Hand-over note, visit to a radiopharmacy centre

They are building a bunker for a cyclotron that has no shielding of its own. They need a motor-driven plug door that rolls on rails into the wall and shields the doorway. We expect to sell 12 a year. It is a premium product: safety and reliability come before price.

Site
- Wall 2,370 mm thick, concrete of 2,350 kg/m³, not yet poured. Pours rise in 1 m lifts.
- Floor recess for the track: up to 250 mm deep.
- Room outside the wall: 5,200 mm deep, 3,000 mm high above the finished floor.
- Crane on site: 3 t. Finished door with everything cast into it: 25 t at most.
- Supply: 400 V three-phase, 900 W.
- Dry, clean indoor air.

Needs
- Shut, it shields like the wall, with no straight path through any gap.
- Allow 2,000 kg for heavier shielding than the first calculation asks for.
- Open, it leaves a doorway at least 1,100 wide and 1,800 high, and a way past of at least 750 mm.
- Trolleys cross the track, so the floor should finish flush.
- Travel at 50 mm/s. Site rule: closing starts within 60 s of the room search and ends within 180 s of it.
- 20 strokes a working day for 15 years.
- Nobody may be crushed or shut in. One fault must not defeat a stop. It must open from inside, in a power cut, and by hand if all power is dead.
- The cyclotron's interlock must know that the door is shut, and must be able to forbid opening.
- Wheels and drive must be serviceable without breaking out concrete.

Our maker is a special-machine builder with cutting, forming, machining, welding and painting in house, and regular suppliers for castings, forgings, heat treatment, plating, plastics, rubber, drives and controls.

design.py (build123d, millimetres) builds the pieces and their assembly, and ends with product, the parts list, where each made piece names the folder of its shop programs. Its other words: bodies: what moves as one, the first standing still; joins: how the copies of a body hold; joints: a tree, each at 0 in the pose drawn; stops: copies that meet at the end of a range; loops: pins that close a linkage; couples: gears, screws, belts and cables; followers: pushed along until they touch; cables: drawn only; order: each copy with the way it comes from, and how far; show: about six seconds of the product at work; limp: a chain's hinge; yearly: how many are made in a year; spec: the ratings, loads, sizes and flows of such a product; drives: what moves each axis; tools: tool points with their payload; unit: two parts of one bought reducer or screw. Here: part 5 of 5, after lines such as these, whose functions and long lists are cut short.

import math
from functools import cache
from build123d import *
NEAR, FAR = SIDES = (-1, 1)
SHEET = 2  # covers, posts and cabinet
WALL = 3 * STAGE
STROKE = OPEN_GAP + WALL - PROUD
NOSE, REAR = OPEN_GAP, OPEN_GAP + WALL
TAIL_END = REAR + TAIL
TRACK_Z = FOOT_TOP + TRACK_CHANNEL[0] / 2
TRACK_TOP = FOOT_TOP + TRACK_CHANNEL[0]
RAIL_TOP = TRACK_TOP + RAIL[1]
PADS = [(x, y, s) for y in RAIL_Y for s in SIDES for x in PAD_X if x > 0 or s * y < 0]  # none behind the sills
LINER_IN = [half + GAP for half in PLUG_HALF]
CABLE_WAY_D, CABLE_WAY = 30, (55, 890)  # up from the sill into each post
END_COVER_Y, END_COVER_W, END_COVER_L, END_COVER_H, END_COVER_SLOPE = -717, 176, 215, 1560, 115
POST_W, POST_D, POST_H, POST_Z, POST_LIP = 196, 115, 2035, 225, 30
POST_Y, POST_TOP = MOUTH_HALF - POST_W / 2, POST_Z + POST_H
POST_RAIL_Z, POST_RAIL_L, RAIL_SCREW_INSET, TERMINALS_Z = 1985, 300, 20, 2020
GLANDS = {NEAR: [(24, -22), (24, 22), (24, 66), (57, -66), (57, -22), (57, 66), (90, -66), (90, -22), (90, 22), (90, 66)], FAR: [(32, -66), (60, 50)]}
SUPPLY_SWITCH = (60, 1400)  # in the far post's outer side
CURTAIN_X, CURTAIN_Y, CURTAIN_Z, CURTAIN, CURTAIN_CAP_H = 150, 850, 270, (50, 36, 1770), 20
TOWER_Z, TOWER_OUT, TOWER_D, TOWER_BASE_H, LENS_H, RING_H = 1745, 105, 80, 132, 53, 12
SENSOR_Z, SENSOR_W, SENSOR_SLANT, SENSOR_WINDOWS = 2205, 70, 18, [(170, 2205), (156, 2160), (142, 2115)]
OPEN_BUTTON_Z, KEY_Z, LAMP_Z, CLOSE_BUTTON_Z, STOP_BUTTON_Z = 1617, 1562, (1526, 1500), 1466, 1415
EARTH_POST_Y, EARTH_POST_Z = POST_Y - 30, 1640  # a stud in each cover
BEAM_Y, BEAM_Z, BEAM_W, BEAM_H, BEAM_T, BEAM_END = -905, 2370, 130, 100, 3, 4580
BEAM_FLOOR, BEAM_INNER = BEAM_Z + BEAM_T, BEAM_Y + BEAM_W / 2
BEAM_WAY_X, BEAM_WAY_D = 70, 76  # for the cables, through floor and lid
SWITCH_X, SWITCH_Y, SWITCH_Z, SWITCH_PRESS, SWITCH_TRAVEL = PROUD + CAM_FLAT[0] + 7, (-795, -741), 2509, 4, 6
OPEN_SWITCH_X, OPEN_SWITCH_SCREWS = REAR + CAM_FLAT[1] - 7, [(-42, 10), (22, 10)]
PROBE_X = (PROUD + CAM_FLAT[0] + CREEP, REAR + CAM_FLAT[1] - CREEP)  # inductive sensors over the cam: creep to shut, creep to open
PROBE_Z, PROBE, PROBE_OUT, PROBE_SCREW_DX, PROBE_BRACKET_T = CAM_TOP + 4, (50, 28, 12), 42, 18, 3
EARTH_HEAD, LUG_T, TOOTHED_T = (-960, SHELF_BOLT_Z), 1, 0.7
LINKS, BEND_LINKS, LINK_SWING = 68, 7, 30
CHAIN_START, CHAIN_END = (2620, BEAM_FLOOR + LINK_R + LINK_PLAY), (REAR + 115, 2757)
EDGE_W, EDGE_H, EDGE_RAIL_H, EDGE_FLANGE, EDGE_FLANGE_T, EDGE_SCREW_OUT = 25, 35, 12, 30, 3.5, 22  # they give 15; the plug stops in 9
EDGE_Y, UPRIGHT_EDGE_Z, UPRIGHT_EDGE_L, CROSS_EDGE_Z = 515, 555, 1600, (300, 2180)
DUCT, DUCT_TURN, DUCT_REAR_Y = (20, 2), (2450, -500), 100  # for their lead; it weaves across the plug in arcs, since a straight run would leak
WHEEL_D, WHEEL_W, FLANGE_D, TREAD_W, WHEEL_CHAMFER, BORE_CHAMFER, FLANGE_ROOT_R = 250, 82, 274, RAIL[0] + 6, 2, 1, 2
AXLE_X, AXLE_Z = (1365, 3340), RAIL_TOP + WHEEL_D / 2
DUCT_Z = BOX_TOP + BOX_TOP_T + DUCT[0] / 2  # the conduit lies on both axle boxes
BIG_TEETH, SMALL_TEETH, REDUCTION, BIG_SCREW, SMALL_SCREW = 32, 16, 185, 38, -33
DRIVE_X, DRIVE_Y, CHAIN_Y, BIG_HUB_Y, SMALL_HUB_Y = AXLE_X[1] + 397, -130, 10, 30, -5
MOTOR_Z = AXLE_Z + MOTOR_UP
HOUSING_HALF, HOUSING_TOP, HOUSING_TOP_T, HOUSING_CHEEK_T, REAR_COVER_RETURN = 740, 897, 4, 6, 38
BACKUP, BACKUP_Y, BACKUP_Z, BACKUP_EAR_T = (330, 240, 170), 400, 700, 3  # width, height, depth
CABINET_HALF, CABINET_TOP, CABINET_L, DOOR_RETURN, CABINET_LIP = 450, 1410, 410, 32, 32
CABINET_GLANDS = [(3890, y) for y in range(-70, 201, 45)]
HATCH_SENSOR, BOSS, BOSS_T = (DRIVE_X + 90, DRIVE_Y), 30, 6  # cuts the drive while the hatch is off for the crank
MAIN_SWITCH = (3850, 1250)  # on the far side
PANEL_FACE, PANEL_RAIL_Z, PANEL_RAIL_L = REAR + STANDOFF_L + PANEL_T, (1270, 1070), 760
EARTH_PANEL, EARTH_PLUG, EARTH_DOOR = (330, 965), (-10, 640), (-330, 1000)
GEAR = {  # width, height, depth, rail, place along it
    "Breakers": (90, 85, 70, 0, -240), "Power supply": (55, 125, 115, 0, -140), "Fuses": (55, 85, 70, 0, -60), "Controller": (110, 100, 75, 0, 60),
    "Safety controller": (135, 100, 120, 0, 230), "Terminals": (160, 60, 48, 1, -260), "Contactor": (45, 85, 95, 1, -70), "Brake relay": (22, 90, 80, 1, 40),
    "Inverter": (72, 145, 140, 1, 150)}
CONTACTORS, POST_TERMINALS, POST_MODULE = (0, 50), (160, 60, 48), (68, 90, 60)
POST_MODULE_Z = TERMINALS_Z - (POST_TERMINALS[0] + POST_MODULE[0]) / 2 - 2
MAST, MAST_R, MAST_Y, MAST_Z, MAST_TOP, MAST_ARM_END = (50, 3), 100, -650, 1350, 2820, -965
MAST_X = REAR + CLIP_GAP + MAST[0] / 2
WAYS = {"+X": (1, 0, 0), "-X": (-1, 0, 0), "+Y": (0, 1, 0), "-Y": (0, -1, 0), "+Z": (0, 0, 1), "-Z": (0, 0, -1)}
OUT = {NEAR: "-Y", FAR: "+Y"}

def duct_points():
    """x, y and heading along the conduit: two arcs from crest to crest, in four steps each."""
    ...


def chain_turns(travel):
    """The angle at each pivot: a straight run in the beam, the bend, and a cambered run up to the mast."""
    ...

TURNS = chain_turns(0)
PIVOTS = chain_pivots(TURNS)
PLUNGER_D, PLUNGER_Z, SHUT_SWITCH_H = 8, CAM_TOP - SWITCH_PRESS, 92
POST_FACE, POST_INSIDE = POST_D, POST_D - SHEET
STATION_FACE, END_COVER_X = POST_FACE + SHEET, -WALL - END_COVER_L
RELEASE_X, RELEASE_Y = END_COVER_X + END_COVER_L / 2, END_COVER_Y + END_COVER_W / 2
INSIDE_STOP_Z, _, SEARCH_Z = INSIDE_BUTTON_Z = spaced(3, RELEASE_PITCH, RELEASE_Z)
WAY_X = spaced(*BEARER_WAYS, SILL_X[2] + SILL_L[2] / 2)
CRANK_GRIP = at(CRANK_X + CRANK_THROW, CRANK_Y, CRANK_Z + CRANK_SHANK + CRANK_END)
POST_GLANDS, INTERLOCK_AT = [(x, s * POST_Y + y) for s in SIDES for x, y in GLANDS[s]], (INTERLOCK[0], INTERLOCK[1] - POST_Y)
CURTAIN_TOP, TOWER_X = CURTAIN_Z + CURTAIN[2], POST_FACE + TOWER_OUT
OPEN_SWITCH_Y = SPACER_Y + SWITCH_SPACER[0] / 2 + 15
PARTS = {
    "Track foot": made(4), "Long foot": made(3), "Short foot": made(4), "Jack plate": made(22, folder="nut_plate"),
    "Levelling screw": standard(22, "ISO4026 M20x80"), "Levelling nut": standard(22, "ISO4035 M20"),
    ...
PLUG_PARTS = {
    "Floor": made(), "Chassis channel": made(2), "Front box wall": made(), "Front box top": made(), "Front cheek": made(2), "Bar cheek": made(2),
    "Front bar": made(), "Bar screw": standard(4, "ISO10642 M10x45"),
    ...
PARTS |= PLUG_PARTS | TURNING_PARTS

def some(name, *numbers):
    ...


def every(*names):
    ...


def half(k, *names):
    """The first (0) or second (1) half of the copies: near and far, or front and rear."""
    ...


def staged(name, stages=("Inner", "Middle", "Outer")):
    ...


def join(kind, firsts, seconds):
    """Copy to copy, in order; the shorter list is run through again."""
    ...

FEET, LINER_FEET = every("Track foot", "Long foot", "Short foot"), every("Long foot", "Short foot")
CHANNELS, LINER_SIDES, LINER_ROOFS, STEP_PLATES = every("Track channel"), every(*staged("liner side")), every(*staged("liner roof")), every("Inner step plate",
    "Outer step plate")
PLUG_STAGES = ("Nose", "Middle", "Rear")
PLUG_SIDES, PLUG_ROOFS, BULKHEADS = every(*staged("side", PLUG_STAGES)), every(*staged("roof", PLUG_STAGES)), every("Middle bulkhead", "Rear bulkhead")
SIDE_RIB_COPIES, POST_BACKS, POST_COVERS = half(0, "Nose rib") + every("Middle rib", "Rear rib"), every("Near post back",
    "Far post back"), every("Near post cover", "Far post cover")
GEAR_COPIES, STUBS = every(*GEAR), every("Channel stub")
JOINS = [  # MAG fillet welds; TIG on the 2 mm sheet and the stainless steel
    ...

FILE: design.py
    *join("clamp", every("Mast"), every("Mast clamp")), *join("snap", every("Crank"), every("Crank clip")), ["Mast band-1", "Mast-1", "tie"],
]


# ---------------------------------------------------------------- Order of assembly

def put(copies, way, travel):
    return {"put": copies, "from": list(WAYS[way]), "travel": travel}


def put_by(copies, *moves):
    return {"put": copies, "path": [list(move) for move in moves]}


def each(copies, way, travel):
    return [put([copy], way, travel) for copy in copies]


def from_sides(name, travel, inward=False):
    """The near half of the copies from the near side, the far half from the far side."""
    return [put(half(k, name), OUT[-s if inward else s], travel) for k, s in enumerate(SIDES)]


def group(name, first, *steps, way="+Z", travel=3000):
    """Built aside, then put in as one."""
    return [{"group": name, "steps": [{"put": first}, *steps]}, put([f"@{name}"], way, travel)]


def earthing(k):
    return [put(some(name, k), "+X", 80) for name in ("Earth lug", "Toothed washer", "Earth bolt")]


def stud_earthing(k):
    return [put(some("Earth stud", k), "+X", 20),
            *[put(copy, "-X", 150) for copy in (some("Earth lug", 3 + k), some("Toothed washer", 3 + k), some("Earth nut", k))]]


def box_top(k, name):
    plates = half(k, "Stool nut plate")
    return group(name.lower(), every(name), put(half(k, "Stool"), "-Z", 150), put(plates[::2], "-X", 100), put(plates[1::2], "+X", 100),
                 put(half(k, "Jacking pad"), "-Z", 150), travel=400)


def wheel_set(k, axle_name, way, travel, *first_steps):
    def both(name, travel):
        return [put(half(k, name)[j * PARTS[name][0] // 4:(j + 1) * PARTS[name][0] // 4], OUT[s], travel) for j, s in enumerate(SIDES)]

    return group(axle_name.lower(), every(axle_name), *first_steps,
                 *[put([half(k, "Bearing housing")[j], half(k, "Bearing ring")[j]], OUT[s], 250) for j, s in enumerate(SIDES)],
                 *both("Spacer", 120),
                 put(some("Axle key", 2 * k + 1, 2 * k + 2), "+Z", 30),
                 put(half(k, "Flanged wheel"), "-Y", 120), put(half(k, "Plain wheel"), "+Y", 120), *both("Axle cap", 30), *both("Cap washer", 20),
                 *both("Cap bolt", 40), put(half(k, "Shim"), "+Z", 20), way=way, travel=travel)


def post(k, on_back, *fittings):
    glands = slice(None, len(GLANDS[NEAR])) if k == 0 else slice(len(GLANDS[NEAR]), None)
    return [*group(f"post back {k + 1}", [POST_BACKS[k]], put(half(k, "Post clinch nut"), "-X", 10), put(every("Post gland")[glands], "+Z", 20),
                   put(every("Post gland nut")[glands], "-Z", 20), way="+X", travel=200),
            put_by(half(k, "Post grommet"), (0, 0, 60), (150, 0, 0)),
            put(half(k, "Post bolt"), "+X", 150), put(half(k, "Post rail"), "+X", 150), put(half(k, "Post rail screw"), "+X", 150),
            put(half(k, "Post terminals"), "+X", 150), *on_back,
            *group(f"post cover {k + 1}", [POST_COVERS[k]], put(half(k, "Bracket clinch nut", "Amber clinch nut"), "-X", 150), *stud_earthing(k + 1),
                   put(half(k, "Amber plate"), "+X", 20), put(half(k, "Amber sleeve"), "+X", 20), put(half(k, "Amber screw"), "+X", 20),
                   put(half(k, "Curtain bracket"), "+X", 20),
                   put(half(k, "Bracket screw"), "+X", 70), put(half(k, "Curtain housing", "Curtain window", "Curtain cap", "Curtain connector"), "+X", 100),
                   put(half(k, "Curtain bolt"), "-Y", 20),
                   *fittings, put(half(k, "Tower nut"), "-X", 150), way="+X", travel=200),
            put(half(k, "Post screw"), "+X", 20)]


ORDER = [
    # Track and liner, each welded and painted as one
    *group("track", FEET, put(every("Jack plate"), "-Z", 60), *each(CHANNELS[:2] + STUBS[:2], "+Z", 200), put(every("Gauge tie"), "+Y", 100),
           *each(CHANNELS[2:] + STUBS[2:], "+Y", 600),
           *each(every("Rail", "Rail stub", "Kerb", "Kerb stub"), "+Z", 100),
           *[put([copy for copy, pad in zip(every("Weld pad"), PADS) if pad[2] == s], OUT[s], 40) for s in SIDES],
           put(every("Low end plate"), "-X", 50), put(every("End plate"), "+X", 50),
           *[put(every(name), "+Z", 200) for name in staged("bearer") + staged("sill")], put(every("Levelling screw"), "+Z", 200),
           put(every("Levelling nut"), "+Z", 200)),
    *from_sides("Bearer grommet", 40, inward=True), put(every("Buffer"), "+Z", 100), put(every("Buffer bolt"), "+X", 40),
    *group("liner", every("Base flange"),
           *each(LINER_SIDES[:2] + LINER_ROOFS[:1] + STEP_PLATES[:1] + LINER_SIDES[2:4] + LINER_ROOFS[1:2] + STEP_PLATES[1:] + LINER_SIDES[4:] + LINER_ROOFS[2:], "+X", 3000),
           *[step for name in staged("liner rib") for step in from_sides(name, 400)],
           put(every("Inner roof stiffener", "Middle roof stiffener", "Roof tube"), "+Z", 400),
           put(every("Near end jamb", "Far end jamb"), "-X", 100), put(every("Near mouth jamb", "Far mouth jamb"), "+X", 200),
           put(every("End head", "Mouth head"), "+Z", 400), put(every("Buffer block"), "+X", 100),
           put(every("Conduit stub"), "-Y", 400), put(every("Plinth"), "-X", 50), put_by(every("Root pad"), (-60, 0, 0), (0, -300, 0)),
           put(every("Post foot"), "+X", 150), *from_sides("Brace nut", 400),
           *from_sides("Rib bolt", 30), *[put_by(half(k, "Rib nut"), (0, -20 * s, 0), (-60, 0, 0), (0, 400 * s, 0)) for k, s in enumerate(SIDES)]),
    put(every("Sill bolt"), "+Z", 50), put(every("Sill washer"), "-Z", 30), put(every("Sill nut"), "-Z", 30), put(every("Foot grommet"), "+Z", 80),
    put(every("Step buffer"), "+X", 100),
    *group("end cover", every("End cover"), *group("end cover side", every("End cover side"), put(every("Release clinch nut"), "-Y", 10), way="+Y", travel=30),
           put(every("End cover cap"), "+Z", 200), put(every("Cover strap"), "+X", 30), way="-X", travel=300),
    put(every("End cover bolt"), "+X", 30),
    *group("release", every("Release plate"), put(every("Release button", "Search button"), "+Y", 60),
           put(every("Inside stop button", "Inside stop mushroom"), "+Y", 60), put(every("Release nut"), "-Y", 60), way="+Y", travel=80),
    put(every("Release screw"), "+Y", 20),

    # The plug is built empty on trestles, and set on the rails
    *group("plug", every("Floor"), put(every("Front box wall", "Rear box wall"), "+Z", 400), put(every("Chassis channel", "Rear cheek"), "+Z", 400),
           put(every("Front cheek", "Bar cheek"), "-X", 50),
           *box_top(0, "Front box top"), *box_top(1, "Rear box top"), put(BULKHEADS, "+Z", 2400), put(every("Rear plate"), "+Z", 2400),
           *[step for name in staged("side", PLUG_STAGES) for step in from_sides(name, 300)], put(SIDE_RIB_COPIES + every("Back rib"), "+Z", 2400),
           put(every("Lifting socket"), "+Z", 400), put(every("Edge conduit"), "-X", 2500),
           *[step for name in staged("tie", PLUG_STAGES) for step in each(every(name), "+Z", 1900)], put(every("Long tie"), "-X", 2400),
           *group("nose", every("Nose hood"), put(half(1, "Nose rib"), "+X", 400), way="-X", travel=400),
           *group("nose roof", every("Nose roof"), put(some("Lid ledge", 1), "-Z", 100), travel=400),
           *group("middle roof", every("Middle roof"), put(some("Lid ledge", 2), "-Z", 100), travel=400),
           *group("rear roof", every("Rear roof"), put(some("Lid ledge", 3), "-Z", 100), travel=400),
           *from_sides("Housing cheek", 100), put(every("Housing angle", "Corner angle"), "+X", 500),
           # Running gear: the front wheel set rolls in from the front, the rear one from the rear, and so they come out for service
           *wheel_set(0, "Idle axle", "-X", 400),
           *wheel_set(1, "Driven axle", "+X", 900, put(some("Axle key", 5), "+Z", 30), put(every("Axle sprocket"), "+Y", 600),
                      put(every("Axle sprocket screw"), "-X", 100)),
           put(every("Bearing washer"), "-Z", 250), put(every("Bearing bolt"), "-Z", 250),
           *group("tray", every("Tail floor"), put(every("Box cover"), "+Z", 30), put(every("Tail rib"), "+Z", 400), put(every("Tail bar"), "+X", 50),
                  put(half(1, "Scraper", "Flat scraper"), "-X", 30), put_by(every("Rear scraper screw"), (60, 0, 0), (0, 0, 400)), way="+X", travel=500),
           put(every("Box cover washer"), "+X", 500), put(every("Box cover bolt"), "+X", 500),
           *group("front bar", every("Front bar"), put(half(0, "Scraper", "Flat scraper"), "+X", 30), put(every("Front scraper screw"), "-X", 60), way="-X", travel=100),
           put(every("Bar screw"), "-X", 60), put(every("Nose cover"), "-X", 400), *from_sides("Nose screw", 20),
           put(every("Upright edge rail", "Upright edge rubber"), "-X", 50), put(every("Cross edge rail", "Cross edge rubber"), "-X", 50),
           put(every("Edge screw"), "-X", 50), put(every("Back-up unit"), "+X", 500), put(every("Back-up washer"), "+X", 500),
           put(every("Back-up bolt"), "+X", 500),
           put(every("Crank clip", "Mast clamp"), "+X", 500), put(every("Clip screw"), "+X", 500), *earthing(2),
           # Cabinet
           *group("housing top", every("Housing top"), put(every("Brake screw nut"), "+Z", 30), put(every("Guide tube"), "+Z", 30),
                  put(every("Guide bush"), "+Z", 30), way="+X", travel=500),
           put(every("Top screw"), "+Z", 20), put(every("Brake screw"), "+Z", 650),
           *group("cabinet", every("Cabinet shell"), put(every("Cabinet floor"), "-Z", 60),
                  *group("cabinet roof", every("Cabinet roof"), put(every("Sensor boss"), "-Z", 50), travel=60),
                  put(every("Standoff"), "-X", 20), put(every("Door clinch nut"), "-X", 10),
                  put(every("Hatch clinch nut"), "-Z", 10), put(every("Flange clinch nut"), "+Y", 10), put_by(every("Cabinet gland"), (0, 0, 60), (200, 0, 0)),
                  put(every("Cabinet gland nut"), "-Z", 20),
                  *group("panel", every("Mounting plate"), put(every("Rail clinch nut", "Earth clinch nut"), "-X", 10), put(every("Panel rail"), "+X", 20),
                         put(every("Panel rail screw"), "+X", 20),
                         *earthing(3), put(GEAR_COPIES, "+X", 30), way="+X", travel=500),
                  put(every("Panel screw"), "+X", 500), put(every("Main switch handle"), "+Y", 30), put_by(every("Main switch"), (0, -30, 0), (300, 0, 0)),
                  put_by(every("Hatch sensor"), (0, 0, -60), (300, 0, 0)), travel=1700),
           put_by(every("Cabinet bolt"), (0, 0, 55), (500, 0, 0)),
           *group("hatch", every("Hatch"), put(every("Handle"), "+Z", 20), travel=50), put(every("Hatch screw"), "+Z", 20),
           *group("door", every("Cabinet door"), *stud_earthing(3), way="+X", travel=100), put(every("Door screw"), "+X", 20),
           # The drive slides in from the rear as one, under the cabinet
           *group("drive", every("Drive base"), put(every("Push lug"), "+Z", 50), put(every("Push screw"), "+X", 100), put(every("Push screw nut"), "-X", 60),
                  *group("reducer", every("Reducer housing", "Reducer input", "Reducer output"), put(every("Output key"), "+Z", 30),
                         put(every("Drive sprocket"), "+Y", 100),
                         put(every("Drive sprocket screw"), "-X", 50), travel=100),
                  put(every("Reducer washer"), "+Z", 30), put(every("Reducer bolt"), "+Z", 50),
                  put(every("Motor stator", "Motor rotor", "Motor brake", "Motor cowl"), "+Z", 100), put(every("Motor washer"), "+Z", 20),
                  put(every("Motor screw"), "+Z", 40), way="+X", travel=500),
           put_by(every("Base washer"), (0, 0, 30), (500, 0, 0)), put_by(every("Base bolt"), (0, 0, 50), (500, 0, 0)),
           {"put": every("Roller chain"), "in_place": "opened"},
           put(every("Chain guard"), "+X", 500), put_by(every("Guard washer"), (0, 0, 30), (500, 0, 0)), put_by(every("Guard screw"), (0, 0, 30), (500, 0, 0)),
           # Covers, cam and mast
           put(every("Rear cover"), "+X", 100), put(every("Rear cover screw"), "+X", 20), put(half(0, "Side cover"), "-Y", 100),
           put_by(half(1, "Side cover"), (0, 10, 0), (500, 0, 0)), *from_sides("Side cover screw", 20),
           *group("cam", every("Cam arm"), put(every("Cam"), "+Z", 50), way="+X", travel=100), put(every("Cam washer"), "+X", 20),
           put(every("Cam bolt"), "+X", 20),
           *group("mast", every("Mast"), put(every("Chain hanger"), "-Z", 50), put(every("Mast grommet"), "-X", 30), put(every("Mast flange"), "+Y", 30),
                  put(every("Mast cap"), "-Y", 30), {"put": every("Mast band"), "in_place": "tied"}, way="+X", travel=500),
           put(every("Flange screw"), "-Y", 30), put(every("Mast strap"), "+X", 50), put(every("Strap screw"), "+X", 30)),
    *group("crank", every("Crank"), put(every("Crank collar"), "-Z", 550), put(every("Crank socket"), "-Z", 30),
           put(every("Grip spindle", "Crank grip"), "+Z", 30), way="+X", travel=500),

    # Posts, switches, beam and cable chain
    *post(0, [put(every("Post module"), "+X", 150), put(every("Interlock socket"), "+Z", 20), put_by(every("Interlock nut"), (0, 0, -40), (150, 0, 0))],
          put(half(0, "Tower base", "Yellow lamp", "Tower cap"), "+X", 50), put(every("Sensor head", "Sensor window"), "+X", 50),
          put(every("Sensor nut"), "-X", 150), put(every("Station plate"), "+X", 20),
          put(every("Open button", "Key switch", "Close button", "Pilot lamp"), "+X", 70), put(every("Stop button", "Stop mushroom"), "+X", 70),
          put(every("Button nut", "Lamp nut"), "-X", 150)),
    *post(1, [], put(half(1, "Tower base", "Yellow lamp", "Tower cap") + every("Green lamp", "Orange lamp", "Red lamp", "Tower ring"), "+X", 50),
          put(every("Supply switch handle"), "+Y", 30), put_by(every("Supply switch"), (0, -30, 0), (-150, 0, 0))),
    put(every("Switch shelf"), "+X", 50), put(every("Shelf washer"), "+X", 30), put(every("Shelf bolt"), "+X", 30), *earthing(1),
    *[put(half(k, "Shut switch", "Shut plunger"), "+Z", 60) for k in (0, 1)], put(every("Switch nut"), "-Z", 50),
    *group("beam", every("Root beam"), put_by(every("Beam clinch nut")[:2], (0, -20, 0), (0, 0, 80)), put(every("Root plate"), "-X", 30),
           put(every("Beam lid"), "+Z", 30), put(every("Root shelf"), "-Z", 30),
           put(some("Beam grommet", 1), "-Z", 20), put(some("Beam grommet", 2), "+Z", 20), put(every("Splice"), "-Z", 130),
           *group("end beam", every("End beam"), put_by(every("Beam clinch nut")[2:], (0, -20, 0), (0, 0, 80)), travel=130), *from_sides("Splice bolt", 30),
           *from_sides("Splice nut", 20, inward=True),
           put(every("Switch plate", "Sensor bracket"), "+Y", 30), put(every("Beam washer"), "+Y", 30), put(every("Beam bolt"), "+Y", 30),
           put(every("Position sensor"), "+Y", 50), put(every("Position sensor screw"), "+Z", 20),
           put(every("Switch spacer"), "+Y", 30), put(every("Open switch", "Open plunger"), "+Y", 30), put(every("Switch screw"), "-Y", 50), way="-Y",
           travel=400),
    put(half(0, "Root bolt"), "+X", 40), put_by(half(1, "Root bolt"), (68, 0, 0), (0, 0, 120)),
    {"put": every("Fixed chain end", "Chain link", "Pivot clip", "Moving chain end"),
     "in_place": "opened"},  # laid in, and its links clipped together round the cables
    put(every("Fixed end screw"), "-Z", 20), put(every("Moving end screw"), "+Z", 120),
    # On site
    {"put": every("Heavy fill"), "in_place": "poured"}, {"put": every("Concrete fill"), "in_place": "poured"},
    put(every("Lid"), "+Z", 30), put(every("Lid screw"), "+Z", 20),
]


# ---------------------------------------------------------------- Wiring

def run(body, *points):
    """Points of a cable on one body, each x, y, z and the way in which it runs there."""
    return [[body, list(point), list(WAYS.get(way, way))] for *point, way in points]


def quarter_turn(body, point, before, after, radius):
    """A cable's bend between two straight runs that would meet at this point."""
    a, b = [Vector(WAYS.get(way, way)).normalized() for way in (before, after)]
    centre = Vector(point) + (b - a) * radius
    return run(body, *[(*(centre + out.normalized() * radius), tuple(heading)) for out, heading in ((-b, a), (a - b, a + b), (a, b))])


def cable(d, finish, *runs):
    return {"d": d, "finish": finish, "through": [point for points in runs for point in points]}


SHEATH, FLEX, EARTH = "grey rubber", "black rubber", "#9fc31a rubber"
MAINS_GLAND = 6
MAST_LOOP_OUT = 38  # from the mast's axis to the centre of the cables' loop
MAST_TURN_R, MAST_TURN_OUT = 35, 11  # the cables swing out to the far wall as they turn into the mast's arm
EARTH_WAY, EARTH_TURN_R = (-18, -20), 20
TERMINALS_TOP, TERMINALS_FOOT, TERMINALS_X = TERMINALS_Z + POST_TERMINALS[0] / 2, TERMINALS_Z - POST_TERMINALS[0] / 2, 24
RAIL_FOOT, GLAND_TOP = {NEAR: POST_MODULE_Z - POST_MODULE[0] / 2, FAR: TERMINALS_FOOT}, POST_TOP + 26


def through_gland(x, y):
    return run("frame", (x, y, POST_TOP - 70, "+Z"), (x, y, GLAND_TOP, "+Z"))


def terminal_under(y):
    middle = math.copysign(POST_Y, y)
    return run("frame", (TERMINALS_X, middle + (y - middle) / 3, TERMINALS_TOP, "+Z"))


def out_of_post(gland):
    """From the post's terminals; the 400 V cable passes them by."""
    x, y = POST_GLANDS[gland]
    return terminal_under(y) * (gland != MAINS_GLAND) + through_gland(x, y)


def through_way(gland, way, top=BEAM_FLOOR):
    """Up through the grommet in the beam's floor, at this place in it."""
    x, y = BEAM_WAY_X + way[0], BEAM_Y + way[1]
    return out_of_post(gland) + run("frame", (x, y, BEAM_Z - 5, "+Z"), (x, y, top + 5, "+Z"))


def into_beam(gland, way, lane, d):
    x, y = BEAM_WAY_X + way[0], BEAM_Y + (way[1] + lane) / 2
    return through_way(gland, way) + run("frame", (x + 40, y, BEAM_FLOOR + 42, "+X"), (x + 170, BEAM_Y + lane, BEAM_FLOOR + d, "+X"))


def through_beam(gland, way):
    return through_way(gland, way, BEAM_Z + BEAM_H)


def to_cabinet(gland, way, d, lane, a, b):
    """From the near post along the beam, through the cable chain and down the mast; a and b place it in the tube."""
    y, x = BEAM_Y + lane, MAST_X - a
    loop_r = (MAST_TOP - CHAIN_END[1]) / 2 + b
    loop_x = MAST_X - MAST_LOOP_OUT - loop_r
    links = [[f"link {k + 1}", [px, y, pz], [math.cos(math.radians(heading)), 0, math.sin(math.radians(heading))]]
             for k, (px, pz, heading) in enumerate(PIVOTS[:-1])]
    return (into_beam(gland, way, lane, d) + run("frame", (CHAIN_START[0] - 250, y, BEAM_FLOOR + d, "+X"),
                                                 (CHAIN_START[0] - 60, y, CHAIN_START[1], "+X")) + links
            + run("plug", (CHAIN_END[0], y, CHAIN_END[1], "-X"))
            + quarter_turn("plug", (loop_x, BEAM_Y + a, CHAIN_END[1] - b), "-X", "+Z", loop_r)
            + quarter_turn("plug", (loop_x, BEAM_Y + a, MAST_TOP + b), "+Z", "+X", loop_r)[1:]
            + quarter_turn("plug", (x + MAST_TURN_OUT, BEAM_Y + a, MAST_TOP + b), "+X", "+Y", MAST_TURN_R - a)
            + run("plug", (x, MAST_Y - MAST_R, MAST_TOP + b, "+Y"), (x, MAST_Y + b, MAST_TOP - MAST_R, "-Z"),
                  (x, MAST_Y + b, MAST_Z + MAST_R, "-Z"), (x, MAST_Y + MAST_R, MAST_Z + b, "+Y"), (x, 10 - CABINET_HALF, MAST_Z + b, "+Y")))


def terminal(name, edge, along=0):
    """A point on the upper (1) or lower (-1) edge of a unit in the cabinet."""
    _, height, _, rail, y = GEAR[name]
    return PANEL_FACE + 25, y + along, PANEL_RAIL_Z[rail] + edge * height / 2


def jumper(start, end):
    """Wires between two units: in a bow if both ends are on like edges, else straight across."""
    a, b = terminal(*start), terminal(*end)
    ways, across = {1: "+Z", -1: "-Z"}, "+Y" if b[1] > a[1] else "-Y"
    bow = [(a[0], (a[1] + b[1]) / 2, start[1] * (max(start[1] * a[2], start[1] * b[2]) + 22), across)] if start[1] == end[1] else []
    return cable(4, FLEX, run("plug", (*a, ways[start[1]]), *bow, (*b, ways[-end[1]])))


def through_floor(gland):
    x, y = CABINET_GLANDS[gland]
    return run("plug", (x - 70, y + 25, HOUSING_TOP + 85, "+X"), (x, y, HOUSING_TOP + 30, "-Z"), (x, y, HOUSING_TOP - 15, "-Z"))


def in_post_to(side, x, z):
    """From the post's terminals to the back of a unit on its cover."""
    up, y = z > TERMINALS_Z, side * POST_Y
    return cable(4, FLEX, run("frame", (TERMINALS_X, y, TERMINALS_TOP if up else RAIL_FOOT[side], "+Z" if up else "-Z"),
                              (TERMINALS_X, y, z + (-40 if up else 40), "+Z" if up else "-Z"), (x, y, z, "+X")))


def rail_foot(side):
    return run("frame", (TERMINALS_X, side * (POST_Y - 20), RAIL_FOOT[side], "-Z"))

def under_post(side, lane, way_x):
    """Down out of the post into the sill, and through the bearer."""
    x, y = CABLE_WAY[0], side * (CABLE_WAY[1] + lane)
    return run("frame", (x, y, POST_Z + 100, "-Z"), (x, y, TRACK_TOP - 5, "-Z"),
               (x - 60, y, TRACK_Z, "-X"), (way_x + 50, y, TRACK_Z, "-X"),
               (way_x, side * (LINER_IN[2] + 20), TRACK_Z, OUT[-side]), (way_x, side * (LINER_IN[2] - 20), TRACK_Z, OUT[-side]))


def backward(points):
    return [[body, point, [-v for v in way]] for body, point, way in reversed(points)]


def over_beam_wall(x, lane, end):
    """Out of the beam, to a switch or sensor on its inner wall."""
    return run("frame", (x - 200, BEAM_Y + lane, BEAM_FLOOR + 5, "+X"), (x - 130, BEAM_Y + lane, BEAM_Z + BEAM_H - 20, (1, 0, 1)),
               (x - 70, BEAM_INNER, end[1] + 4, (1, 0.8, 0)), (x, *end, "+X"))


def curtain_lead(side, gland, bow, rise):
    y = side * CURTAIN_Y
    return cable(6, SHEATH, out_of_post(gland),
                 run("frame", (POST_D, y, POST_TOP + rise, "+X"), (CURTAIN_X + bow, y, POST_TOP, "-Z"), (CURTAIN_X, y, CURTAIN_TOP + CURTAIN_CAP_H + 45, "-Z")))


def head_earth(gland):
    """Up through the beam's lid, across, and up into the lug on the mouth's head."""
    level = EARTH_HEAD[1] - 20 - EARTH_TURN_R
    over_way, under_lug = Vector(BEAM_WAY_X + EARTH_WAY[0], BEAM_Y + EARTH_WAY[1], level), Vector(4, EARTH_HEAD[0], level)
    across = tuple(under_lug - over_way)
    return cable(6, EARTH, through_way(gland, EARTH_WAY), quarter_turn("frame", over_way, "+Z", across, EARTH_TURN_R),
                 quarter_turn("frame", under_lug, across, "+Z", EARTH_TURN_R))


def to_backup(gland, y):
    return through_floor(gland) + run("plug", (3830, (y + CABINET_GLANDS[gland][1]) / 2 + 20, BACKUP_Z + 75, (-1, 1, -0.5)), (REAR + BACKUP[2], y, BACKUP_Z + 50, "-X"))


def through_duct():
    way = [(NOSE, EDGE_Y, "+X"), *[(x, y, (math.cos(a), math.sin(a), 0)) for x, y, a in duct_points()[1:]], (REAR + 10, DUCT_REAR_Y, "+X")]
    return run("plug", *[(x, y, DUCT_Z, heading) for x, y, heading in way])


def edge_link(y, low, high):
    """From one safety edge to the next."""
    return cable(4, FLEX, run("plug", *[(NOSE - EDGE_RAIL_H / 2, y, z, "+Z") for z in (low, high)]))


TERMINAL_BOX_X, MAIN_SWITCH_Y, PROBE_LEAD = DRIVE_X + 125, CABINET_HALF - 45, (BEAM_INNER + PROBE_OUT, PROBE_Z + PROBE[2] / 2)
SUPPLY_Y, INSIDE_BACK, UPRIGHT_EDGE_TOP = POST_GLANDS[-1][1], RELEASE_Y + SHEET - 48, UPRIGHT_EDGE_Z + UPRIGHT_EDGE_L

# 400 V, 3 phases and earth, 6 A, fused at its source: the site's lead enters the far post's outer gland and ends on the supply switch.
#   From there 4 x 1.5 mm2 runs unbroken under the floor, through the near post and the cable chain to the back-up unit, and on to the
#   main switch and breakers; a 6 mm2 earth runs beside it in the chain. The supply switch isolates the whole door: its auxiliary contact
#   shuts the back-up unit down. When the mains fail, the battery carries drive and controls for ten strokes.
# Earth: the site's earth core ends on the supply switch's earth terminal. From there 6 mm2 goes to the far post's earth terminal block, which
#   bonds the post's cover and, by its rail and the rail's screws, the liner; so the frame stays earthed when the plug is unwired
# Motor, 1.5 A, peak 2.3 A: breakers, two contactors in series, inverter, 4 x 1.5 mm2. Brake, 0.3 A: contactors, brake relay, 5 x 1 mm2 with
#   the release monitor; the inverter switches the relay.
# 24 V, 5 A: from the power supply through the fuses, 1 A each to controller and safety controller, and 2 A by 2 x 1.5 mm2 to the posts.
#   The same cable has two screened pairs, the safety bus to the post module, on which all the frame's buttons, switches and lamps end.
# Safety inputs, each on two channels: both stop buttons, the safety edges, both light grids, key switch, open, close, search and release
#   buttons, both shut switches, beam-off permit, hatch sensor, brake release monitor. Outputs: both contactors, the inverter's safe torque
#   off and its two directions.
#   The grids fence both flanks of the plug's path from the wall to the room's back; the plug never enters them, so nothing is muted.
#   The plug moves, either way, only while its button is held, after 10 s of the sounder; once a grid was broken, the key must reset it.
#   Closing must start within 60 s of the search button, and end within 180 s of it.
#   A safety edge stops the plug and backs it off by 100; grids and stop buttons stop it.
#   Release opens it without key, permit or controller, and trips the beam. With no power at all, the crank screws the brake off and winds it.
# Interlock socket: the cyclotron's beam permit goes out dry on two channels, each a shut switch's second contact in series with a relay of
#   the post module. The relays drop on a stop or release, without the search, or if the two switches disagree in a stroke.
#   Beam off and dose rate low come in on two channels, and without them the open button is dead.
# Controller: open switch, creep sensors, sensor head and back-up unit in; the inverter's speed, pilot lamps and towers out.
# The cables that end up in the floor are drawn without the conduits that the site lays for them
CABLES = [
    cable(9, FLEX, backward(through_gland(*POST_GLANDS[-1])), run("frame", (SUPPLY_SWITCH[0], SUPPLY_Y, SUPPLY_SWITCH[1] + 28, "-Z"))),
    cable(9, FLEX, run("frame", (SUPPLY_SWITCH[0], SUPPLY_Y, SUPPLY_SWITCH[1] - 28, "-Z")), under_post(FAR, -8.5, WAY_X[2]),
          run("frame", (-395, 720, 95, (-1, -1, -0.6)), (-410, 620, 20, "-Y"), (-410, -620, 20, "-Y"), (-395, -720, 95, (1, -1, 0.6))),
          backward(under_post(NEAR, -8.5, WAY_X[2])), run("frame", (*POST_GLANDS[MAINS_GLAND], 1200, "+Z")), to_cabinet(MAINS_GLAND, (14, -20), 9, -13, -5, -4),
          run("plug", (MAST_X + 20, -340, CABINET_TOP - 35, "+Y"), (MAST_X + 40, 150, CABINET_TOP - 35, "+Y"), (3720, 300, 1330, (1, 0.3, -1)), (3750, 260, 1090, "-Z")),
          to_backup(6, BACKUP_Y + 60)),
    cable(9, FLEX, backward(to_backup(5, BACKUP_Y - 20)),
          run("plug", (3765, 195, 1060, "+Z"), (3770, 330, 1320, (0, 1, 0.8)), (MAIN_SWITCH[0] - 40, MAIN_SWITCH_Y, CABINET_TOP - 50, (1, 0.4, 0)),
              (MAIN_SWITCH[0], MAIN_SWITCH_Y, MAIN_SWITCH[1] + 28, "-Z"))),
    cable(5, SHEATH, backward(to_backup(4, BACKUP_Y - 100)),
          run("plug", (3765, 110, 1080, "+Z"), (PANEL_FACE + 100, 80, 1190, "-X"), (*terminal("Controller", -1, 20), "+Z"))),
    cable(5, SHEATH, through_duct(), run("plug", (3820, 75, 690, (1, 0, 1))), backward(through_floor(3)),
          run("plug", (3735, 150, 1060, (-0.3, 1, 1)), (3715, 230, 1160, (-1, 0.3, 1)), (PANEL_FACE + 75, 235, 1190, "-X"), (*terminal("Safety controller", -1, 5), "+Z"))),
    *[edge_link(s * EDGE_Y, UPRIGHT_EDGE_TOP, CROSS_EDGE_Z[1] - EDGE_W / 2) for s in SIDES], edge_link(-EDGE_Y, CROSS_EDGE_Z[0] + EDGE_W / 2, UPRIGHT_EDGE_Z),
    cable(4, SHEATH, run("frame", (SUPPLY_SWITCH[0], SUPPLY_Y - 12, SUPPLY_SWITCH[1] + 28, "+Z"), (TERMINALS_X, POST_Y + 20, TERMINALS_FOOT, "+Z"))),
    cable(6, EARTH, run("frame", (SUPPLY_SWITCH[0] + 15, SUPPLY_Y - 12, SUPPLY_SWITCH[1] + 28, "+Z"), (TERMINALS_X + 8, POST_Y + 20, TERMINALS_FOOT, "+Z"))),
    cable(6, SHEATH, terminal_under(INTERLOCK_AT[1]), run("frame", (*INTERLOCK_AT, POST_TOP - 70, "+Z"), (*INTERLOCK_AT, POST_TOP - 13, "+Z"))),
    cable(9, FLEX, run("plug", (MAIN_SWITCH[0], MAIN_SWITCH_Y, MAIN_SWITCH[1] - 28, "-Z"), (MAIN_SWITCH[0] - 60, 330, 1175, (-1, -1, 0)),
                       (PANEL_FACE + 130, 0, 1175, "-Y"),
                       (PANEL_FACE + 60, -230, 1175, (-1, -1, 0)), (*terminal("Breakers", -1, -25), "+Z"))),
    cable(9, SHEATH, to_cabinet(7, (20, 6), 9, 13, 5, -4), run("plug", (MAST_X + 20, -395, MAST_Z - 60, "-Z"), (*terminal("Terminals", 1, -70), "-Z"))),
    cable(6, EARTH, to_cabinet(3, (4, -8), 6, 0, 0, 6),
          run("plug", (MAST_X, -385, MAST_Z - 50, "-Z"), (MAST_X, -385, 1030, "-Z"), (MAST_X, -320, EARTH_PANEL[1], "+Y"),
              (PANEL_FACE + 4, EARTH_PANEL[0] - 22, EARTH_PANEL[1], "+Y"))),
    head_earth(0),
    *[cable(8, SHEATH, through_beam(gland, (-22, lane)),
            run("frame", (48, BEAM_Y + lane, 2560, "+Z"), ((48 + SWITCH_X) / 2, (BEAM_Y + lane + y) / 2, top, (SWITCH_X - 48, y - BEAM_Y - lane, 0)),
                (SWITCH_X, y, SWITCH_Z + SHUT_SWITCH_H, "-Z")))
      for gland, lane, y, top in ((1, -3, SWITCH_Y[0], 2655), (2, 13, SWITCH_Y[1], 2700))],
    cable(6, SHEATH, into_beam(8, (18, 22), 41, 6), over_beam_wall(OPEN_SWITCH_X - 75, 41, (OPEN_SWITCH_Y, SWITCH_Z + 14))),
    cable(4, SHEATH, through_beam(5, (-8, 27)),
          run("frame", (140, BEAM_Y + 40, BEAM_Z + BEAM_H + 8, "+X"), (170, BEAM_INNER + 8, PROBE_LEAD[1], "+Y"),
              (PROBE_X[0] - PROBE[0] / 2, *PROBE_LEAD, "+X"))),
    cable(4, SHEATH, into_beam(4, (2, 14), 48, 4), over_beam_wall(PROBE_X[1] - PROBE[0] / 2, 48, PROBE_LEAD)),
    curtain_lead(NEAR, 9, 0, 55), curtain_lead(FAR, 10, 90, 90),
    *[cable(4, EARTH, run("frame", (SHEET + POST_TERMINALS[2], s * (POST_Y - 10), TERMINALS_FOOT + 20, "+X"), (85, s * EARTH_POST_Y, 1900, "-Z"),
                          (POST_INSIDE - 4, s * EARTH_POST_Y, EARTH_POST_Z + 22, "-Z"))) for s in SIDES],
    cable(4, FLEX, run("frame", (TERMINALS_X, -POST_Y - POST_TERMINALS[1] / 2, TERMINALS_FOOT + 30, "-Y"), (TERMINALS_X, -POST_Y - 70, TERMINALS_FOOT, "-Z"),
                       (TERMINALS_X, -POST_Y - POST_MODULE[1] / 2, POST_MODULE_Z, "+Y"))),
    cable(4, EARTH, run("plug", (*terminal("Terminals", -1, -70), "-Z"), (3680, EARTH_DOOR[0], 960, "+X"), (3900, EARTH_DOOR[0], 1080, (1, 0, 0.3)),
                        (TAIL_END - SHEET - 4, EARTH_DOOR[0], EARTH_DOOR[1] + 22, "-Z"))),
    in_post_to(NEAR, POST_FACE - 13, SENSOR_Z), *[in_post_to(s, POST_FACE - 13, TOWER_Z) for s in SIDES],
    *[in_post_to(NEAR, STATION_FACE - 35, z) for z in LAMP_Z],
    *[in_post_to(NEAR, STATION_FACE - 48, z) for z in (OPEN_BUTTON_Z, KEY_Z, CLOSE_BUTTON_Z, STOP_BUTTON_Z)],
    cable(8, SHEATH, rail_foot(NEAR), under_post(NEAR, 0, WAY_X[1]), run("frame", *[(WAY_X[1], s * 640, 20, "+Y") for s in SIDES]),
          backward(rail_foot(FAR) + under_post(FAR, 0, WAY_X[1]))),
    cable(8, SHEATH, rail_foot(NEAR), under_post(NEAR, 8.5, WAY_X[0]),
          run("frame", (-640, -540, 80, "-X"), (-2200, -540, 100, "-X"), (-2380, -640, 145, (-1, -1, 0)), (RELEASE_X, END_COVER_Y, 230, "+Z"),
              (RELEASE_X, END_COVER_Y, INSIDE_STOP_Z - 60, "+Z"), (RELEASE_X, INSIDE_BACK, INSIDE_STOP_Z, "+Y"))),
    *[cable(4, FLEX, run("frame", (RELEASE_X + 5, INSIDE_BACK, low + 4, "-Y"), (RELEASE_X + 5, INSIDE_BACK - 30, (low + high) / 2, "+Z"),
                         (RELEASE_X + 5, INSIDE_BACK, high - 4, "+Y"))) for low, high in zip(INSIDE_BUTTON_Z, INSIDE_BUTTON_Z[1:])],
    jumper(("Breakers", 1, 25), ("Power supply", 1, -15)), jumper(("Breakers", -1, 25), ("Contactor", 1)),
    jumper(("Contactor", -1), ("Contactor", -1, CONTACTORS[1])), jumper(("Contactor", 1, CONTACTORS[1] - 10), ("Inverter", 1, -20)),
    jumper(("Contactor", -1, CONTACTORS[1] + 12), ("Brake relay", -1, -5)),
    jumper(("Power supply", 1, 15), ("Fuses", 1, -15)), jumper(("Fuses", 1, 15), ("Controller", 1, -30)),
    jumper(("Controller", 1, 30), ("Safety controller", 1, -30)),
    jumper(("Controller", -1, -45), ("Terminals", 1, 60)),
    jumper(("Inverter", 1, -30), ("Brake relay", 1)), jumper(("Controller", -1, 45), ("Inverter", 1)),
    jumper(("Safety controller", -1, -45), ("Inverter", 1, 25)),
    jumper(("Safety controller", -1, -60), ("Contactor", 1, CONTACTORS[1] + 12)), jumper(("Fuses", -1), ("Terminals", 1, 20)),
    cable(9, FLEX, run("plug", (*terminal("Inverter", -1), "-Z"), (PANEL_FACE + 100, 110, 955, (1, -0.6, 0))), through_floor(0),
          run("plug", (TERMINAL_BOX_X + 45, -90, 750, "-Z"), (TERMINAL_BOX_X, DRIVE_Y, 700, "-X"))),
    cable(7, FLEX, run("plug", (*terminal("Brake relay", -1, 5), "-Z"), (PANEL_FACE + 100, 45, 980, "+X")), through_floor(1),
          run("plug", (TERMINAL_BOX_X + 55, -70, 720, "-Z"), (TERMINAL_BOX_X, DRIVE_Y + 25, 665, "-X"))),
    cable(6, EARTH, run("plug", (PANEL_FACE + 4, EARTH_PANEL[0] - 22, EARTH_PANEL[1], "-Y"), (PANEL_FACE + 90, 230, 945, (1, -1, 0))), through_floor(2),
          run("plug", (3800, 20, 600, (-1, 0, -0.5)), (REAR + 50, EARTH_PLUG[0], 560, "-X"), (REAR + 4, EARTH_PLUG[0], EARTH_PLUG[1] - 22, "+Z"))),
    cable(4, SHEATH, run("plug", (*HATCH_SENSOR, CABINET_TOP - SHEET - BOSS_T - 40, "-Z"), (DRIVE_X + 60, 0, 1220, (0, 1, -0.5)),
                         (PANEL_FACE + 110, 260, 1190, "-X"), (*terminal("Safety controller", -1, 35), "+Z"))),
]


# ---------------------------------------------------------------- Product

def link_pose(travel):
    return {f"link {k + 1}": turn - drawn for k, (turn, drawn) in enumerate(zip(chain_turns(travel), TURNS))}


def turning(k, *more):
    return half(k, "Flanged wheel", "Plain wheel", "Bearing ring", "Spacer", "Axle cap", "Cap washer", "Cap bolt") + list(more)


AXLES, SHOW_STEPS = ("idle axle", "driven axle"), 40
SHOW_TRAVEL = [-STROKE * k / SHOW_STEPS for k in (*range(1, SHOW_STEPS + 1), *range(SHOW_STEPS - 1, -1, -1))]
PLUNGERS = {"shut plunger 1": ("Shut plunger-1", SWITCH_X, SWITCH_Y[0], 0), "shut plunger 2": ("Shut plunger-2", SWITCH_X, SWITCH_Y[1], 0),
            "open plunger": ("Open plunger-1", OPEN_SWITCH_X, OPEN_SWITCH_Y, SWITCH_PRESS)}

product = {
    "name": "Shielding plug door on rails",
    "yearly": 12,
    "pieces": {name: entry if "bought" in entry else {"folder": name.lower().replace(" ", "_"), **entry} for name, (_, entry) in PARTS.items()},
    "bodies": {
        "frame": FEET,
        "plug": every(*PLUG_PARTS, "Moving chain end", "Moving end screw") + some("Pivot clip", LINKS + 1)
        + some("Earth lug", 2, 3, 6) + some("Toothed washer", 2, 3, 6) + some("Earth bolt", 2, 3) + some("Earth stud", 3) + some("Earth nut", 3),
        "idle axle": turning(0, "Idle axle-1", *some("Axle key", 1, 2)),
        "driven axle": turning(1, *every("Driven axle", "Axle sprocket", "Axle sprocket screw"), *some("Axle key", 3, 4, 5)),
        "output": every("Reducer output", "Output key", "Drive sprocket", "Drive sprocket screw"),
        "rotor": every("Motor rotor", "Reducer input"),
        "grip": every("Crank grip"),
        **{name: [copy] for name, (copy, *_) in PLUNGERS.items()},
        **{f"link {k}": some("Chain link", k) + some("Pivot clip", k) for k in range(1, LINKS + 1)},
    },
    "joins": JOINS,
    "joints": [
        {"name": "travel", "type": "slide", "on": "frame", "moves": "plug", "at": [sum(AXLE_X) / 2, 0, RAIL_TOP], "axis": [1, 0, 0], "range": [-STROKE, 0]},
        *[{"name": name, "type": "hinge", "on": "plug", "moves": name, "at": [x, 0, AXLE_Z], "axis": [0, 1, 0]} for name, x in zip(AXLES, AXLE_X)],
        {"name": "output", "type": "hinge", "on": "plug", "moves": "output", "at": [DRIVE_X, DRIVE_Y, AXLE_Z], "axis": [0, 1, 0]},
        {"name": "rotor", "type": "hinge", "on": "plug", "moves": "rotor", "at": [DRIVE_X, DRIVE_Y, MOTOR_Z], "axis": [0, 0, 1]},
        {"name": "grip", "type": "hinge", "on": "plug", "moves": "grip", "at": list(CRANK_GRIP.position), "axis": [0, 0, 1]},
        *[{"name": name, "type": "slide", "on": "frame", "moves": name, "at": [x, y, SWITCH_Z], "axis": [0, 0, 1], "range": [-pressed, SWITCH_TRAVEL - pressed]}
          for name, (_, x, y, pressed) in PLUNGERS.items()],
        *[{"name": f"link {k + 1}", "type": "hinge", "on": f"link {k}" if k else "frame", "moves": f"link {k + 1}", "at": [x, BEAM_Y, z], "axis": [0, -1, 0],
           "range": [-turn, LINK_SWING - turn], "limp": True}
          for k, ((x, z, _), turn) in enumerate(zip(PIVOTS, TURNS))],
    ],
    "stops": [{"joint": "travel", "at": 0, "between": ["Tail bar-1", "Buffer-1"]},
              {"joint": "travel", "at": -STROKE, "between": ["Middle bulkhead-1", "Step buffer-1"]}],
    "loops": [{"between": [f"link {LINKS}", "plug"], "at": [CHAIN_END[0], BEAM_Y, CHAIN_END[1]], "axis": [0, 1, 0]}],
    "couples": [
        *[{"follows": name, "drive": "travel", "ratio": 360 / (math.pi * WHEEL_D), "between": [copy, "Rail-1"], "friction": True}
          for name, copy in zip(AXLES, every("Flanged wheel"))],
        {"follows": "output", "drive": "driven axle", "ratio": BIG_TEETH / SMALL_TEETH, "between": ["Drive sprocket-1", "Axle sprocket-1"],
         "belt": "Roller chain-1"},
        {"follows": "rotor", "drive": "output", "ratio": REDUCTION, "between": ["Reducer input-1", "Reducer output-1"], "unit": True},
    ],
    "followers": [{"joint": name, "between": [copy, "Cam-1"], "toward": -1} for name, (copy, *_) in PLUNGERS.items()],
    # 3.75 Nm through 370:1, at an efficiency of 0.7, on treads of 250
    "drives": [{"joint": "travel", "by": ["Motor stator-1", "Motor rotor-1"], "rated": 7700, "peak": 11000, "speed": 50, "brake": True}],
    "tools": [{"on": "Floor-1", "at": [NOSE + WALL / 2, 0, 1300], "payload_kg": 2000}],  # it carries only its fill; this allows for a denser one
    "cables": CABLES,
    "order": ORDER,
    "show": [{"move": {"travel": travel, **link_pose(travel)}, "seconds": 3 / SHOW_STEPS, "steady": True} for travel in SHOW_TRAVEL],
    "spec": {"grams": 20000000, "volts": 400, "watts": 900},
}
